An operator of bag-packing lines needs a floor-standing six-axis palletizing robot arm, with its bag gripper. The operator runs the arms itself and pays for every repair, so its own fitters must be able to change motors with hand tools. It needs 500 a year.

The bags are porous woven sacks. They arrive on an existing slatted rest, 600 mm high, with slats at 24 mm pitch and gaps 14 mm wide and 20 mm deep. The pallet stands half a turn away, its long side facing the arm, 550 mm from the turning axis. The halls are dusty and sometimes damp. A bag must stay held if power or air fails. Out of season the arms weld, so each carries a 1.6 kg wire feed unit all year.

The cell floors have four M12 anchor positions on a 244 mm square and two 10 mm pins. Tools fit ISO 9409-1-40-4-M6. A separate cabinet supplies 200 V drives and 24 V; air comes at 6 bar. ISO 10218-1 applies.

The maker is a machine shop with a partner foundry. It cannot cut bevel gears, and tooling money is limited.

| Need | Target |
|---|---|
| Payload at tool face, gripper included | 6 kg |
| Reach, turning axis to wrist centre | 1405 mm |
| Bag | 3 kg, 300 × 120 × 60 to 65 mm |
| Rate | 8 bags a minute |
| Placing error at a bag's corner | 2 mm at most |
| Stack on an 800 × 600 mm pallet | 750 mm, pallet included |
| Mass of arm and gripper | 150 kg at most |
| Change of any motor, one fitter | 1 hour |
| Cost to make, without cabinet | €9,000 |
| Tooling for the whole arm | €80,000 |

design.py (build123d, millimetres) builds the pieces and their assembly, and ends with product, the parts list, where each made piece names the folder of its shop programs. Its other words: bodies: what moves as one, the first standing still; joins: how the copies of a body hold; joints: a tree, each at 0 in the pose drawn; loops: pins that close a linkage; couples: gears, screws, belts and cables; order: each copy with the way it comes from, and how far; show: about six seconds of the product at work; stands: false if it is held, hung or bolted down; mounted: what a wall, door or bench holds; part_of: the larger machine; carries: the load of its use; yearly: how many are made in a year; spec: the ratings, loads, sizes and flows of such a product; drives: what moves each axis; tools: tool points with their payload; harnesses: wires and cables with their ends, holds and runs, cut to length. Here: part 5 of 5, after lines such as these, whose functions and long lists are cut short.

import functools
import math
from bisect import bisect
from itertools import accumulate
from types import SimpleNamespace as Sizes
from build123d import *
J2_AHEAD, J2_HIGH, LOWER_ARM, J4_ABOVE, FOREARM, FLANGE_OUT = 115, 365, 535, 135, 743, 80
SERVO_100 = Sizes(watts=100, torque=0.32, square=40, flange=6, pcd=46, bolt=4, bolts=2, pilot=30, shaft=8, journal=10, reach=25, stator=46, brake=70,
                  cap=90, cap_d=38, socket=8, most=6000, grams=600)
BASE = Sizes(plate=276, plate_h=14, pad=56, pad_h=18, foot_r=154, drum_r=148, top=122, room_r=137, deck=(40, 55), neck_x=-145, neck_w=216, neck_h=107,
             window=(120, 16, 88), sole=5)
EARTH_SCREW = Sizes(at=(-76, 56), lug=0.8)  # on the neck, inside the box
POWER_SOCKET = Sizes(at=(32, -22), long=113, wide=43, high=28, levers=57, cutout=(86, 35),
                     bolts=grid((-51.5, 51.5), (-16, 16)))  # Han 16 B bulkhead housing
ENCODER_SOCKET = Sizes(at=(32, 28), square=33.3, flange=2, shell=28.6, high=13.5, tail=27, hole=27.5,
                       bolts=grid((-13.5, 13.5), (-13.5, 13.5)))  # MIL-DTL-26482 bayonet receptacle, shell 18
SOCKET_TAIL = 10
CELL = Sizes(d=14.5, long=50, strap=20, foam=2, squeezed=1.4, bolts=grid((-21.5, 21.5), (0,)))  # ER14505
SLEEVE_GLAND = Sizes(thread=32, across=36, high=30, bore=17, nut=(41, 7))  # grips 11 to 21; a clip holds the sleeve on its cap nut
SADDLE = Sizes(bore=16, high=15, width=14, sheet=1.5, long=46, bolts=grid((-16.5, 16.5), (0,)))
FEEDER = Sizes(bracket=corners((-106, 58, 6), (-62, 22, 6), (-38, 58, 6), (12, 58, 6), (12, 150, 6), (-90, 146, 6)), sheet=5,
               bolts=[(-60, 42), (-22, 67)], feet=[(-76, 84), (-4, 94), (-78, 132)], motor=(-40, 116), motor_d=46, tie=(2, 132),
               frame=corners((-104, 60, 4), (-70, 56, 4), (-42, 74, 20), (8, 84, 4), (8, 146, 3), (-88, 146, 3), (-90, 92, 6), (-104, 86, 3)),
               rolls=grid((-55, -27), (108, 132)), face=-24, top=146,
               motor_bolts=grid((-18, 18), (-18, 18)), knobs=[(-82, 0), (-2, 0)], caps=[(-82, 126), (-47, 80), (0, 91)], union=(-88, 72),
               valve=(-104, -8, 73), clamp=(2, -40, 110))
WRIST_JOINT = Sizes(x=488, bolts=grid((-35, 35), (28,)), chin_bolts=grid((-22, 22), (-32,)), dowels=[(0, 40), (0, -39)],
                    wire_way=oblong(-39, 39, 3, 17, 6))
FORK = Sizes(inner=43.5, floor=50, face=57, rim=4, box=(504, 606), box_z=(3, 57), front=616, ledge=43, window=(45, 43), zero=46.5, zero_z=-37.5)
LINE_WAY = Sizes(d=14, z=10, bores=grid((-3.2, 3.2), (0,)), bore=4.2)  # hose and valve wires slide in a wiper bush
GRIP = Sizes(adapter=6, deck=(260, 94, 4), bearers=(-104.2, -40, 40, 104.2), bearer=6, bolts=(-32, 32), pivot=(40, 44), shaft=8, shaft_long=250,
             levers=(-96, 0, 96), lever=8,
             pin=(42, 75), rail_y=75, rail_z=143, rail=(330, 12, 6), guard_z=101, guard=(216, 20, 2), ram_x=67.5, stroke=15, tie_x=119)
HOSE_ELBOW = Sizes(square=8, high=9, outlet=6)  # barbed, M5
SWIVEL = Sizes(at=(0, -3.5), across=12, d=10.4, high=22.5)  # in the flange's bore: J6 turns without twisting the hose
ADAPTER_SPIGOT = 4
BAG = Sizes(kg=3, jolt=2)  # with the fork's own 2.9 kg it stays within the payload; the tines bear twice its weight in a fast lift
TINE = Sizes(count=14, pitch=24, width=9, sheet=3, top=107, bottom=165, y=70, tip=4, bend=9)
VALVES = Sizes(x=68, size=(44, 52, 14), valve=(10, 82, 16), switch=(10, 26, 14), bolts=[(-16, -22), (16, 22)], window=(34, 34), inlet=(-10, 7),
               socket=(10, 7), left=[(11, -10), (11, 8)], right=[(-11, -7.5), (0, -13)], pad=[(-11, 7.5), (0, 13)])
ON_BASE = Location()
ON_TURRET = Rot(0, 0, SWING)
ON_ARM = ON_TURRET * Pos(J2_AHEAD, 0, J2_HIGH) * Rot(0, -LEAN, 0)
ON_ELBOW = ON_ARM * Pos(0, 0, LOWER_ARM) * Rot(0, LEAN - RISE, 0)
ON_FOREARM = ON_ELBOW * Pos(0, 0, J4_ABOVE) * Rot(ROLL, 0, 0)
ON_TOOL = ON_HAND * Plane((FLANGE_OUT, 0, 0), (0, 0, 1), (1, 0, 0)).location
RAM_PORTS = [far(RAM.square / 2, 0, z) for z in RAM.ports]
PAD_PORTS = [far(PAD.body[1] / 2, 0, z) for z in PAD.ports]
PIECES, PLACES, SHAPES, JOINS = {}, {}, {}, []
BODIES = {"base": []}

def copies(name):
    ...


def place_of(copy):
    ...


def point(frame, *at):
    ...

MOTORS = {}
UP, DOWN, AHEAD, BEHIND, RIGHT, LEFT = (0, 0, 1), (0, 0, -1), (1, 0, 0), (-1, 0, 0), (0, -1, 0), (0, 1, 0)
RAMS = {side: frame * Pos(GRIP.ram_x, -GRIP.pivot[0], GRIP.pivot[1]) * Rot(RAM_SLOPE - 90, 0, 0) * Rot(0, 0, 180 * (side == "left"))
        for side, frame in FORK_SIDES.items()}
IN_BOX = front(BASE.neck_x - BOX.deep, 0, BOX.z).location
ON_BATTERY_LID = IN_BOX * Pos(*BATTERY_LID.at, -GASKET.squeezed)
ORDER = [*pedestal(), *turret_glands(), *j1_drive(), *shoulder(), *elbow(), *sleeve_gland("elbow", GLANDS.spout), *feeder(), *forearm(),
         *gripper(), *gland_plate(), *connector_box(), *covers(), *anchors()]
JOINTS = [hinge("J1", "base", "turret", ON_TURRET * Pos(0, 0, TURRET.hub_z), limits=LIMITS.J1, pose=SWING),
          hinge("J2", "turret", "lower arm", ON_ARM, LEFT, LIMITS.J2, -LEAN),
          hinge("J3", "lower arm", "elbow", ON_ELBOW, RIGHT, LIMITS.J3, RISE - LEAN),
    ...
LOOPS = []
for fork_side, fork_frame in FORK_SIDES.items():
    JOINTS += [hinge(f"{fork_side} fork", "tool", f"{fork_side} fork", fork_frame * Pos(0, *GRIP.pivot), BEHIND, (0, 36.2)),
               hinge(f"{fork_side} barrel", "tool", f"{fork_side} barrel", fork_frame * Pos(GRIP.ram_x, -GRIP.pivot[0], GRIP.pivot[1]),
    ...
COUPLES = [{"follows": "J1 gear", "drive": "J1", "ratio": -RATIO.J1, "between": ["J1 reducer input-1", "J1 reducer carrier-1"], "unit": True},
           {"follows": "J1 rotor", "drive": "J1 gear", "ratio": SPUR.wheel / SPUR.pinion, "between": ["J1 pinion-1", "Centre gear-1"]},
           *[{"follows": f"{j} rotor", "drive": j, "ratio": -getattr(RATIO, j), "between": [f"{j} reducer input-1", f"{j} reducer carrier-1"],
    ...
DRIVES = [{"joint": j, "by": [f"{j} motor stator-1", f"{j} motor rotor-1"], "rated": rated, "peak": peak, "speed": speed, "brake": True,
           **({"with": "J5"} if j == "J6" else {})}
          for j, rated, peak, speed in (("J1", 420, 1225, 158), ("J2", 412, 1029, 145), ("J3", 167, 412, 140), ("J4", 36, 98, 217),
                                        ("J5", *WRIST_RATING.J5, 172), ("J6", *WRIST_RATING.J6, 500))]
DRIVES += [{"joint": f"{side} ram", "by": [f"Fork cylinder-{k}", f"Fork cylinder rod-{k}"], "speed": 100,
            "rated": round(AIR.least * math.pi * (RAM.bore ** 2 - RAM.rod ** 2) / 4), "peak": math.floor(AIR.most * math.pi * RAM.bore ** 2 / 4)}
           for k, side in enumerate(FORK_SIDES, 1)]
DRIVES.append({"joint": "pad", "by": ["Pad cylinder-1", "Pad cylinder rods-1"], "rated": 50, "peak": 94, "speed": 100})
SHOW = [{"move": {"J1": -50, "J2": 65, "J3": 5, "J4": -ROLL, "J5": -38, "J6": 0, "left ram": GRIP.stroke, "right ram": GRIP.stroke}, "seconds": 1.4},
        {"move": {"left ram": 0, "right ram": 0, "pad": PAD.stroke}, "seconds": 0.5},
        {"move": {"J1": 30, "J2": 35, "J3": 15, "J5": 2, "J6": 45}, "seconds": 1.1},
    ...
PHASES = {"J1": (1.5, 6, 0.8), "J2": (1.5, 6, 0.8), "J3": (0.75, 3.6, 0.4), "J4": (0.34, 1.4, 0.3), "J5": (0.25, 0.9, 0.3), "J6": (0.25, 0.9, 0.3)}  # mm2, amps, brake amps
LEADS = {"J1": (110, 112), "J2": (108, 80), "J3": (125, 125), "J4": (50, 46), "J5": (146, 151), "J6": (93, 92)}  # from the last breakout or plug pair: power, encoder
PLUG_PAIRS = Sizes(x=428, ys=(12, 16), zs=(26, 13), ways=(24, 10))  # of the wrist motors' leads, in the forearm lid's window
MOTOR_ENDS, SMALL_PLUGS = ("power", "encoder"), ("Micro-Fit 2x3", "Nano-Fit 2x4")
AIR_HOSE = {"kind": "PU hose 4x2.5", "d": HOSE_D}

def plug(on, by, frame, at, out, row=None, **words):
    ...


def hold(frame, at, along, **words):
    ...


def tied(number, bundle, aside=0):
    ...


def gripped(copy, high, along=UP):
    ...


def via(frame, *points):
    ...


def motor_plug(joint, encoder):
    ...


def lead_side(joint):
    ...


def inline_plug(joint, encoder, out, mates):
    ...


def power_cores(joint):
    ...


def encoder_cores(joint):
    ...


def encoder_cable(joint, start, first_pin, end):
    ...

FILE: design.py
def encoder_pairs(joint, start, first_pin, end):
    cable = encoder_cable(joint, start, first_pin, end)
    return [{**cable, "kind": "2x0.14 screened twisted-pair FEP robot cable", "d": 2.2, "cores": cable["cores"][a:b]} for a, b in ((0, 2), (2, 5), (5, 7))]


def wrist_lead(joint, encoder):
    """A wrist motor comes with its leads, which are unplugged in the forearm to change it."""
    kind = MOTOR_ENDS[encoder]
    ends = {"plug": inline_plug(joint, encoder, AHEAD, f"Arm.{joint}_{kind}"), "motor": motor_plug(joint, encoder)}
    through = point(ON_FOREARM, WRIST_JOINT.x + 6, PLUG_PAIRS.ways[encoder] * lead_side(joint), 10)
    return {"name": f"{joint} {kind}", "after": "@wrist", "ends": ends, "runs": [["plug", LEADS[joint][encoder], through, "motor"]],
            "wires": [[net, f"plug.{pin}", f"motor.{pin}", wire, amps] for pin, net, wire, amps in power_cores(joint) if not encoder],
            "cables": [encoder_cable(joint, "plug", 1, "motor")] * encoder}


def arm_harness():
    ends = {"power": plug("Connector box-1", "heavy-duty 40", IN_BOX, (*POWER_SOCKET.at, SOCKET_TAIL), UP, AHEAD, drawn="Power socket-1", amps=10,
                          fitted_in_place=True),
            "signals": plug("Connector box-1", "M23 32", IN_BOX, (*ENCODER_SOCKET.at, SOCKET_TAIL), UP, AHEAD, drawn="Encoder socket-1", amps=7.5,
                            fitted_in_place=True),
            "jackets": hold(ON_BASE, (-186, 30, 71), (0, -1, -0.6), by="strip"),
            "backup": {"board": "Battery board-1", "ref": "J3"},
            "earth": plug("Earth screw-1", "ring M5", ON_BASE, (BASE.neck_x, *EARTH_SCREW.at), LEFT, BEHIND),
            "feeder": plug("Feeder motor-1", "lead", place_of("Feeder motor-1"), (FEEDER.motor_d / 2 - 2, 0, 60), AHEAD, UP)}
    wires, cables = [["FEED+", "power.37", "feeder.1", "0.34 mm2 flex red", 1.7], ["FEED-", "power.38", "feeder.2", "0.34 mm2 flex black", 1.7]], []
    wires.append(["PE", "power.40", "earth.1", "2.5 mm2 flex green-yellow"])
    for k, j in enumerate(PHASES):
        power, encoder = (f"{j}_{kind}" for kind in MOTOR_ENDS)
        for number, kind in enumerate(MOTOR_ENDS):
            ends[f"{j}_{kind}"] = inline_plug(j, number, BEHIND, f"{j} {kind}.plug") if MOTORS[j].servo is SERVO_100 else motor_plug(j, number)
        wires += [[net, f"power.{4 * k + pin if pin < 5 else 20 + 2 * k + pin}", f"{power}.{pin}", wire, amps]
                  for pin, net, wire, amps in power_cores(j)]
        cables += encoder_pairs(j, "jackets", 1 + 7 * k, encoder)
        sources = [f"signals.{5 * k + pin}" for pin in range(1, 6)] + [f"backup.{2 * k + pin}" for pin in (1, 2)]
        wires += [[net, source, f"jackets.{7 * k + pin}", f"0.14 mm2 flex {colour.replace('drain', 'grey')}", amps]
                  for pin, (source, (net, colour, amps)) in enumerate(zip(sources, encoder_cores(j)), 1)]
    holds = {"box": hold(ON_BASE, (-184, -8, 50), (0.1, -1, -0.4)), "base": tied(1, 19),
             "motors": gripped("Gland M25-1", 14), "y1": hold(ON_TURRET, (-38, 202, 172), AHEAD), "y2": hold(ON_TURRET, (62, 196, 184), AHEAD),
             "low": tied(3, 36), "high": tied(4, 36),
             "y3": hold(ON_ELBOW, (68, 16, 106), (-1, 0.4, -0.1)), "y4": hold(ON_ELBOW, (26, 34, 186), (0.6, -1, 0.1)), "elbow": tied(5, 12),
             "forearm": tied(6, 10), "y5": hold(ON_FOREARM, (372, 0, -8), (1, 0, 0.25))}
    for name, copy in (("spout", "Gland M32-1"), ("turret", "Gland M32-2")):
        holds |= {name: gripped(copy, SLEEVE_GLAND.high - 5), f"{name}_cuff": hold(place_of(copy), (0, 0, SLEEVE_GLAND.high + 3), UP)}
    # No motor wire lies open. On the turret they run in conduit, and behind the elbow in a heat-shrunk jacket, with moulded boots at the branches;
    # the glands, the belt gasket and the plugs seal on these. The loose sleeve toward the forearm ends in the guide tube
    # Each cuff of the grey sleeve goes on over its gland's cap nut, under the clip
    # The loop behind the sockets lets the connector box be drawn 75 off the base.
    runs = [["power", 64, "box"], ["signals", 36, "jackets"], ["backup", 185, *via(ON_BASE, (-172, -40, 84), (-176, 44, 90)), "jackets"],
            ["jackets", 44, "box"], ["earth", 135, *via(ON_BASE, (-156, -30, 70), (-162, 20, 62)), "box"],
            {"via": ["box", 130, *via(ON_BASE, (-172, -38, 40), (-146, -42, 31), (-120, -20, 25)), "base"], "cover": "ties"},
            {"via": ["base", 485, *via(ON_BASE, (-45, -16, 14), (-5, -12, 40), (-5, -12, 145)),
                     *via(ON_TURRET, (-14, -12, 180), (-50, -18, 188), (-90, 16, 176), (-92, 95, 176)), "motors"], "cover": "braid"},
            {"via": ["motors", 85, "y1"], "cover": "conduit 16"}, {"via": ["y1", 103, "y2"], "cover": "conduit 10"},
            *[{"via": [f"y{k}", length, f"J{k}_{end}"], "cover": "conduit 8.5" if k < 3 and end == "power" else "shrink"}
              for k in (1, 2, 3, 4) for end, length in zip(MOTOR_ENDS, LEADS[f"J{k}"])],
            {"via": ["base", 610, *via(ON_BASE, (-45, 0, 14), (10, 2, 40), (10, 2, 145)),
                     *via(ON_TURRET, (10, 0, 215), (45, 0, 250), (82, 2, 215), (76, -45, 168), (54, -90, 196)), "turret", 8, "turret_cuff"],
             "cover": "braid"},
            {"via": ["turret_cuff", 325, *via(ON_TURRET, (66, -106, 290), (90, -112, 335), (78, -110, 390), (36, -103, 445)), "low", 240, "high", 256,
                     *via(ON_ARM, (-24, -114, 470), (-6, -118, 530), (42, -112, 574)), "spout_cuff"], "cover": "grey sleeve 35"},
            {"via": ["spout_cuff", 8, "spout", 180, *via(ON_ELBOW, (134, -72, 108), (123, -42, 107), (100, -4, 110)), "y3", 90,
                     *via(ON_ELBOW, (25, 32, 98)), "elbow", 78, *via(ON_ELBOW, (8, 50, 172)), "y4"], "cover": "shrink"},
            {"via": ["elbow", 74, "feeder"], "cover": "shrink"},
            {"via": ["elbow", 405, *via(ON_ELBOW, (25, 28, 168), (62, 12, 148), (98, 8, 137)), *via(ON_FOREARM, (230, 3, 3), (300, 0, -5)), "forearm"],
             "cover": "sleeve"}, ["forearm", 27, "y5"],
            *[["y5", length, f"{j}_{kind}"] for j in ("J5", "J6") for kind, length in zip(MOTOR_ENDS, (65, 59))]]
    return {"name": "Arm", "after": "Tie mount-6", "ends": ends, "holds": holds, "runs": runs, "wires": wires, "cables": cables}


def hose_end(on, port, side=1):
    return plug(on, "fitting", port, (side * HOSE_ELBOW.square / 2, 0, HOSE_ELBOW.outlet), (side, 0, 0))


def through_wrist(y):
    return via(ON_FOREARM, (425, y, 4), (490, y, LINE_WAY.z), (FORK.front - 1, y, LINE_WAY.z), (695, y, 28), (735, y, 8), (FOREARM, y, -30))


def tool_harness():
    island, reach = place_of("Valve island-1"), VALVES.size[0] / 2
    ends = {"inlet": plug("Air inlet-1", "fitting", place_of("Air inlet-1"), (0, 0, -10), DOWN),
            "socket": plug("Media box-1", "M12 8", place_of("Tool socket-1"), (0, 0, -10), DOWN, drawn="Tool socket-1"),
            "swivel": plug("Air swivel-1", "fitting", place_of("Air swivel-1"), (0, 0, SWIVEL.high), UP),
            "elbow": hose_end("Hose elbow-1", place_of("Hose elbow-1")),
            "supply": plug("Valve island-1", "fitting", island, (reach, *VALVES.inlet), AHEAD),
            "valves": plug("Valve island-1", "JST PHD 2x4", island, (reach, *VALVES.socket), AHEAD, LEFT)}
    holds = {"box": hold(ON_BASE, (-168, 26, 88), (1, 0.5, -0.5)), "base": tied(2, 7), "turret": gripped("Gland M20-1", 6),
             **{f"saddle{k}": gripped(f"Conduit saddle-{k}", SADDLE.high / 2, LEFT) for k in (1, 2, 3)},
             "feeder": gripped("Feeder clamp-1", FEEDER.face - FEEDER.clamp[1], AHEAD),
             "forearm": tied(6, 7, -9), "flange": gripped("Wire grommet-1", ADAPTER_SPIGOT), "y1": hold(ON_TOOL, (32, 0, 20), AHEAD),
             "deck": tied(7, 8), "y2": hold(ON_TOOL, (128, 0, -6), BEHIND)}
    # From the forearm on, hose and wires run apart and slide in their bushes. Only the loose fine wires twist with J6.
    # The fork comes off as one: drawn a hand's breadth off the flange, its hose is pulled from the swivel and its plug from the valves.
    runs = [["inlet", 82, "box"], ["socket", 82, "box"], ["box", 150, *via(ON_BASE, (-158, 66, 62), (-150, 46, 36)), "base"],
            {"via": ["base", 340, *via(ON_BASE, (-50, 18, 18), (-11, 11, 50), (-11, 10, 150)), *via(ON_TURRET, (-22, 9, 200), (-46, 5, 229)), "turret"],
             "cover": "braid"},
            {"via": ["turret", 101, *via(ON_TURRET, (-116, -24, 228)), "saddle1", 612,
                     *via(ON_TURRET, (-66, -138, 216), (-44, -168, 200), (-9, -188, 172), (30, -188, 160), (72, -172, 182), (96, -150, 245),
                          (106, -140, 326), (87, -140, 389), (41, -142, 453)), "saddle2", 155, "saddle3", 385,
                     *via(ON_ARM, (-44, -142, 454), (-67, -138, 516), (-72, -120, 569)), *via(ON_ELBOW, (-51, -70, 101)), "feeder"],
             "cover": "sleeve 15"},
            {"via": ["feeder", 360, *via(ON_ELBOW, (55, -20, 124), (98, -8, 137)), *via(ON_FOREARM, (230, -5, -4)), "forearm"], "cover": "braid"},
            ["forearm", 488, *through_wrist(LINE_WAY.bores[0][0]), "swivel"],
            {"via": ["forearm", 520, *through_wrist(LINE_WAY.bores[1][0]), "flange", 46, *via(ON_TOOL, (8, 6, 13.5)), "y1"], "cover": "braid"},
            ["elbow", 30, "y1"], {"via": ["y1", 89, "deck", 100, *via(ON_TOOL, (148, 0, 10)), "y2"], "cover": "spiral"},
            ["y2", 42, "supply"], ["y2", 39, "valves"]]
    signals = (("+24V", "brown", 0.1), ("0V", "blue", 0.2), ("OPEN", "white", 0.05), ("CLOSE", "green", 0.05), ("PRESS", "yellow", 0.05),
               ("LIFT", "grey", 0.05), ("CLOSED", "pink", 0.01), ("PRESSED", "red", 0.01))
    return {"name": "Tool", "after": "Spring pin 6x16-1", "ends": ends, "holds": holds, "runs": runs,
            "cables": [{**AIR_HOSE, "from": "inlet", "to": "swivel"}, {**AIR_HOSE, "from": "elbow", "to": "supply"}],
            "wires": [[net, f"socket.{pin}", f"valves.{pin}", f"0.14 mm2 flex {colour}", amps] for pin, (net, colour, amps) in enumerate(signals, 1)]}


def air_line(name, outlet, cylinder, length, *points):
    ends = {"valve": plug("Valve island-1", "fitting", ON_TOOL * Pos(VALVES.x, 0), (*outlet, GRIP.adapter), UP), "cylinder": cylinder}
    return {"name": name, "after": "@gripper", "ends": ends, "runs": [["valve", length, *via(ON_TOOL, *points), "cylinder"]],
            "cables": [{**AIR_HOSE, "from": "valve", "to": "cylinder"}]}


def air_lines():
    left, right = ([hose_end(f"Fork cylinder-{k}", RAMS[side] * port.location, -1) for port in RAM_PORTS] for k, side in enumerate(RAMS, 1))
    press, v = [hose_end("Pad cylinder-1", ON_TOOL * port.location) for port in PAD_PORTS], VALVES
    return [air_line("Left fork out", v.left[0], left[0], 95, (94, -15, 36), (93, -21, 62)),
            air_line("Left fork in", v.left[1], left[1], 100, (94, 8, 40), (93, 0, 68)),
            air_line("Right fork out", v.right[0], right[0], 145, (40, -12, 21), (0, -24, 22), (-40, -2, 27)),
            air_line("Right fork in", v.right[1], right[1], 150, (40, -19, 25), (0, -24, 28), (-40, -16, 35)),
            air_line("Pad out", v.pad[0], press[0], 71, (40, 14, 22)),
            air_line("Pad in", v.pad[1], press[1], 100, (56, 18, 24), (40, 22, 34), (24, 26, 57))]


def battery_lead():
    ends = {"pack": plug("Encoder battery-1", "lead", ON_BATTERY_LID, (8, CELL.long / 2 - 1.5, CELL.d), UP, AHEAD),
            "board": {"board": "Battery board-1", "ref": "J1"}}
    return {"name": "Battery lead", "after": "Battery board-1", "ends": ends, "runs": [["pack", 55, "board"]],
            "wires": [["CELL_A", "pack.1", "board.1", "AWG26 red", 0.001], ["GND", "pack.2", "board.2", "AWG26 black", 0.001]]}


HARNESSES = [arm_harness(), *[wrist_lead(j, encoder) for j in ("J5", "J6") for encoder in (0, 1)], tool_harness(), *air_lines(), battery_lead()]

if __name__ == "__main__":
    assembly = Compound(children=[
        *copies("J1 reducer case"),  # J1 reducer case
        *copies("J1 reducer carrier"),  # J1 reducer carrier
        *copies("J1 reducer input"),  # J1 reducer input
        *copies("O-ring 178x2"),  # O-ring 178x2
        *copies("O-ring 72x2"),  # O-ring 72x2
        *copies("Centre gear"),  # Centre gear
        *copies("Cap screw M5x12"),  # Cap screw M5x12
        *copies("Base"),  # Base
        *copies("Dowel 8x16"),  # Dowel 8x16
        *copies("O-ring 8x2"),  # O-ring 8x2
        *copies("Sealing ring 8"),  # Sealing ring 8
        *copies("Screw plug M8"),  # Screw plug M8
        *copies("Dowel 10x30"),  # Dowel 10x30
        *copies("Stop bar"),  # Stop bar
        *copies("Cap screw M8x20"),  # Cap screw M8x20
        *copies("Turret"),  # Turret
        *copies("Lip seal 55x70x8"),  # Lip seal 55x70x8
        *copies("Dowel 6x16"),  # Dowel 6x16
        *copies("Cap screw M8x40"),  # Cap screw M8x40
        *copies("Cap screw M10x30"),  # Cap screw M10x30
        *copies("O-ring 55x2"),  # O-ring 55x2
        *copies("Cable tube"),  # Cable tube
        *copies("Edge bush 49"),  # Edge bush 49
        *copies("Button screw M4x10"),  # Button screw M4x10
        *copies("Tie mount"),  # Tie mount
        *copies("Button screw M4x8"),  # Button screw M4x8
        *copies("Sealing ring 6"),  # Sealing ring 6
        *copies("Screw plug M6"),  # Screw plug M6
        *copies("Painted button screw M8x10"),  # Painted button screw M8x10
        *copies("Painted button screw M5x10"),  # Painted button screw M5x10
        *copies("Earth screw"),  # Earth screw
        *copies("Cap screw M6x12"),  # Cap screw M6x12
        *copies("Gland M25"),  # Gland M25
        *copies("Gland M20"),  # Gland M20
        *copies("Large motor adapter"),  # Large motor adapter
        *copies("Lip seal 30x45x7"),  # Lip seal 30x45x7
        *copies("O-ring 60x2"),  # O-ring 60x2
        *copies("J1 motor stator"),  # J1 motor stator
        *copies("J1 motor rotor"),  # J1 motor rotor
        *copies("J1 motor brake"),  # J1 motor brake
        *copies("J1 motor encoder"),  # J1 motor encoder
        *copies("J1 pinion"),  # J1 pinion
        *copies("End washer"),  # End washer
        *copies("Cap screw M6x16"),  # Cap screw M6x16
        *copies("Cap screw M8x35"),  # Cap screw M8x35
        *copies("Lower arm"),  # Lower arm
        *copies("J2 reducer case"),  # J2 reducer case
        *copies("J2 reducer carrier"),  # J2 reducer carrier
        *copies("O-ring 156x2"),  # O-ring 156x2
        *copies("O-ring 36x2"),  # O-ring 36x2
        *copies("Painted screw M8x40"),  # Painted screw M8x40
        *copies("J2 motor stator"),  # J2 motor stator
        *copies("J2 motor rotor"),  # J2 motor rotor
        *copies("J2 motor brake"),  # J2 motor brake
        *copies("J2 motor encoder"),  # J2 motor encoder
        *copies("J2 reducer input"),  # J2 reducer input
        *copies("Cap screw M6x50"),  # Cap screw M6x50
        *copies("Stop buffer"),  # Stop buffer
        *copies("Painted screw M5x25"),  # Painted screw M5x25
        *copies("Hardened washer M8"),  # Hardened washer M8
        *copies("Guide bracket"),  # Guide bracket
        *copies("Guide tube"),  # Guide tube
        *copies("Edge bush 25"),  # Edge bush 25
        *copies("J4 motor plate"),  # J4 motor plate
        *copies("J4 motor stator"),  # J4 motor stator
        *copies("J4 motor rotor"),  # J4 motor rotor
        *copies("J4 motor brake"),  # J4 motor brake
        *copies("J4 motor encoder"),  # J4 motor encoder
        *copies("Cap screw M4x12"),  # Cap screw M4x12
        *copies("J4 motor pulley"),  # J4 motor pulley
        *copies("Set screw M3x4"),  # Set screw M3x4
        *copies("Elbow housing"),  # Elbow housing
        *copies("J3 reducer case"),  # J3 reducer case
        *copies("J3 reducer carrier"),  # J3 reducer carrier
        *copies("O-ring 118x2"),  # O-ring 118x2
        *copies("Painted screw M6x35"),  # Painted screw M6x35
        *copies("Small motor adapter"),  # Small motor adapter
        *copies("J3 motor stator"),  # J3 motor stator
        *copies("J3 motor rotor"),  # J3 motor rotor
        *copies("J3 motor brake"),  # J3 motor brake
        *copies("J3 motor encoder"),  # J3 motor encoder
        *copies("J3 reducer input"),  # J3 reducer input
        *copies("Cap screw M6x30"),  # Cap screw M6x30
        *copies("Elbow buffer"),  # Elbow buffer
        *copies("Painted screw M5x20"),  # Painted screw M5x20
        *copies("Dowel 4x10"),  # Dowel 4x10
        *copies("J4 reducer case"),  # J4 reducer case
        *copies("J4 reducer output"),  # J4 reducer output
        *copies("J4 wave generator"),  # J4 wave generator
        *copies("Cap screw M4x30"),  # Cap screw M4x30
        *copies("Dowel 4x24"),  # Dowel 4x24
        *copies("Roll hub"),  # Roll hub
        *copies("Cap screw M4x16"),  # Cap screw M4x16
        *copies("Guide bush"),  # Guide bush
        *copies("J4 reducer pulley"),  # J4 reducer pulley
        *copies("Cap screw M3x12"),  # Cap screw M3x12
        *copies("J4 belt"),  # J4 belt
        *copies("Cap screw M4x10"),  # Cap screw M4x10
        *copies("Lower belt gasket"),  # Lower belt gasket
        *copies("Lower belt lid"),  # Lower belt lid
        *copies("Hardened washer M10"),  # Hardened washer M10
        *copies("Painted screw M10x30"),  # Painted screw M10x30
        *copies("Gland M32"),  # Gland M32
        *copies("Sleeve clip"),  # Sleeve clip
        *copies("Feeder frame"),  # Feeder frame
        *copies("Feeder motor"),  # Feeder motor
        *copies("Cap screw M4x35"),  # Cap screw M4x35
        *copies("Feeder knob"),  # Feeder knob
        *copies("Feeder clamp"),  # Feeder clamp
        *copies("Feeder gas union"),  # Feeder gas union
        *copies("Feeder inlet cap"),  # Feeder inlet cap
        *copies("Feeder thumb screw"),  # Feeder thumb screw
        *copies("Feeder bracket"),  # Feeder bracket
        *copies("Wrist fork"),  # Wrist fork
        *copies("Line bush"),  # Line bush
        *copies("Sealing cap"),  # Sealing cap
        *copies("Tool flange"),  # Tool flange
        *copies("Bearing retainer"),  # Bearing retainer
        *copies("Lip seal 52x62x5"),  # Lip seal 52x62x5
        *copies("J6 bearing inner ring"),  # J6 bearing inner ring
        *copies("J6 bearing outer ring"),  # J6 bearing outer ring
        *copies("Wheel shim"),  # Wheel shim
        *copies("Mitre wheel"),  # Mitre wheel
        *copies("Cap screw M3x20"),  # Cap screw M3x20
        *copies("Mitre pinion"),  # Mitre pinion
        *copies("Dowel 3x8"),  # Dowel 3x8
        *copies("Pinion shim"),  # Pinion shim
        *copies("Wrist body"),  # Wrist body
        *copies("Lip seal 28x35x4"),  # Lip seal 28x35x4
        *copies("Cap screw M3x14"),  # Cap screw M3x14
        *copies("J5 bearing inner ring"),  # J5 bearing inner ring
        *copies("J5 bearing outer ring"),  # J5 bearing outer ring
        *copies("Wrist motor plate"),  # Wrist motor plate
        *copies("J5 motor stator"),  # J5 motor stator
        *copies("J5 motor rotor"),  # J5 motor rotor
        *copies("J5 motor brake"),  # J5 motor brake
        *copies("J5 motor encoder"),  # J5 motor encoder
        *copies("Wrist motor pulley"),  # Wrist motor pulley
        *copies("J5 reducer case"),  # J5 reducer case
        *copies("J5 reducer output"),  # J5 reducer output
        *copies("J5 wave generator"),  # J5 wave generator
        *copies("J5 reducer cap"),  # J5 reducer cap
        *copies("Button screw M3x10"),  # Button screw M3x10
        *copies("Wrist reducer pulley"),  # Wrist reducer pulley
        *copies("Cap screw M3x10"),  # Cap screw M3x10
        *copies("J5 belt"),  # J5 belt
        *copies("J6 motor stator"),  # J6 motor stator
        *copies("J6 motor rotor"),  # J6 motor rotor
        *copies("J6 motor brake"),  # J6 motor brake
        *copies("J6 motor encoder"),  # J6 motor encoder
        *copies("J6 reducer case"),  # J6 reducer case
        *copies("J6 reducer output"),  # J6 reducer output
        *copies("J6 wave generator"),  # J6 wave generator
        *copies("J6 reducer cap"),  # J6 reducer cap
        *copies("J6 belt"),  # J6 belt
        *copies("Edge bush 22"),  # Edge bush 22
        *copies("Forearm"),  # Forearm
        *copies("Painted screw M5x16"),  # Painted screw M5x16
        *copies("Bearer"),  # Bearer
        *copies("Gripper deck"),  # Gripper deck
        *copies("Pad cylinder"),  # Pad cylinder
        *copies("Pad cylinder rods"),  # Pad cylinder rods
        *copies("Pad spacer"),  # Pad spacer
        *copies("Cap screw M4x90"),  # Cap screw M4x90
        *copies("Nut M4"),  # Nut M4
        *copies("Button screw M4x12"),  # Button screw M4x12
        *copies("Pivot bush"),  # Pivot bush
        *copies("Fork lever"),  # Fork lever
        *copies("Fork cylinder"),  # Fork cylinder
        *copies("Fork cylinder rod"),  # Fork cylinder rod
        *copies("Rod end ball"),  # Rod end ball
        *copies("Pivot shaft"),  # Pivot shaft
        *copies("Set screw M4x6"),  # Set screw M4x6
        *copies("Clevis sleeve"),  # Clevis sleeve
        *copies("Cap screw M6x40"),  # Cap screw M6x40
        *copies("Side guard"),  # Side guard
        *copies("Valve island"),  # Valve island
        *copies("Spring pin 6x16"),  # Spring pin 6x16
        *copies("Gripper adapter"),  # Gripper adapter
        *copies("Air swivel"),  # Air swivel
        *copies("Hose elbow"),  # Hose elbow
        *copies("Wire grommet"),  # Wire grommet
        *copies("Cap screw M6x20"),  # Cap screw M6x20
        *copies("Hold down pad"),  # Hold down pad
        *copies("Tine rail"),  # Tine rail
        *copies("Tine"),  # Tine
        *copies("Button screw M3x8"),  # Button screw M3x8
        *copies("Button screw M4x16"),  # Button screw M4x16
        *copies("Lock nut M32"),  # Lock nut M32
        *copies("Gland plate"),  # Gland plate
        *copies("Gland plate gasket"),  # Gland plate gasket
        *copies("Painted screw M5x12"),  # Painted screw M5x12
        *copies("Connector box"),  # Connector box
        *copies("Clinch nut M4"),  # Clinch nut M4
        *copies("Clinch nut M3"),  # Clinch nut M3
        *copies("Box spacer"),  # Box spacer

        *copies("Box top"),  # Box top
        *copies("Box bottom"),  # Box bottom
        *copies("Box flange"),  # Box flange
        *copies("Media box"),  # Media box
        *copies("Media box end"),  # Media box end
        *copies("Power socket"),  # Power socket
        *copies("Encoder socket"),  # Encoder socket
        *copies("Cap screw M3x8"),  # Cap screw M3x8
        *copies("Air inlet"),  # Air inlet
        *copies("Tool socket"),  # Tool socket
        *copies("Panel nut M12"),  # Panel nut M12
        *copies("Battery foam"),  # Battery foam
        *copies("Battery retainer"),  # Battery retainer
        *copies("Battery lid"),  # Battery lid
        *copies("Standoff"),  # Standoff
        *copies("Encoder battery"),  # Encoder battery
        *copies("Nut M3"),  # Nut M3
        *copies("Battery board"),  # Battery board
        *copies("Button screw M3x6"),  # Button screw M3x6
        *copies("Box gasket"),  # Box gasket
        *copies("Cap screw M5x85"),  # Cap screw M5x85
        *copies("Battery gasket"),  # Battery gasket
        *copies("Rating plate"),  # Rating plate
        *copies("Breather plug"),  # Breather plug
        *copies("Hatch gasket"),  # Hatch gasket
        *copies("Turret hatch"),  # Turret hatch
        *copies("Upper belt gasket"),  # Upper belt gasket
        *copies("Upper belt lid"),  # Upper belt lid
        *copies("Conduit saddle"),  # Conduit saddle
        *copies("Wrist gasket"),  # Wrist gasket
        *copies("Right wrist cover"),  # Right wrist cover
        *copies("Painted screw M3x12"),  # Painted screw M3x12
        *copies("Left wrist cover"),  # Left wrist cover
        *copies("Forearm gasket"),  # Forearm gasket
        *copies("Forearm lid"),  # Forearm lid
        *copies("Painted button screw M3x12"),  # Painted button screw M3x12
        *copies("Sole plate"),  # Sole plate
        *copies("Anchor screw"),  # Anchor screw
    ])

product = {
    "name": "Six-axis palletizing robot, 6 kg, 1405 mm, with bag fork",
    "yearly": 500,
    "pieces": PIECES,
    "bodies": BODIES,
    "joins": JOINS,
    "joints": JOINTS,
    "loops": LOOPS,
    "couples": COUPLES,
    "drives": DRIVES,
    "tools": [{"on": "Tool flange-1", "at": point(ON_TOOL, 0, 0, 0), "payload_kg": 6}],
    "carries": [{"on": [f"Tine-{k + 1}" for k in range(2 * TINE.count)], "newtons": 10 * BAG.kg * BAG.jolt}],
    "harnesses": HARNESSES,
    "order": ORDER,
    "show": SHOW,
    "stands": False,
    "mounted": ["Base-1"],
    "part_of": "palletizing cell, to whose floor it is anchored",
    "spec": {"grams": 130000, "volts": 200, "mates": [["Tool flange-1", "PCD 40"]],
             "flows": [{"of": "air", "bar": 6, "bore": 2.5, "in": point(place_of("Air inlet-1"), 0, 0, 10),
                        "out": point(place_of("Valve island-1"), VALVES.size[0] / 2 - 2, *VALVES.inlet)}]},
}
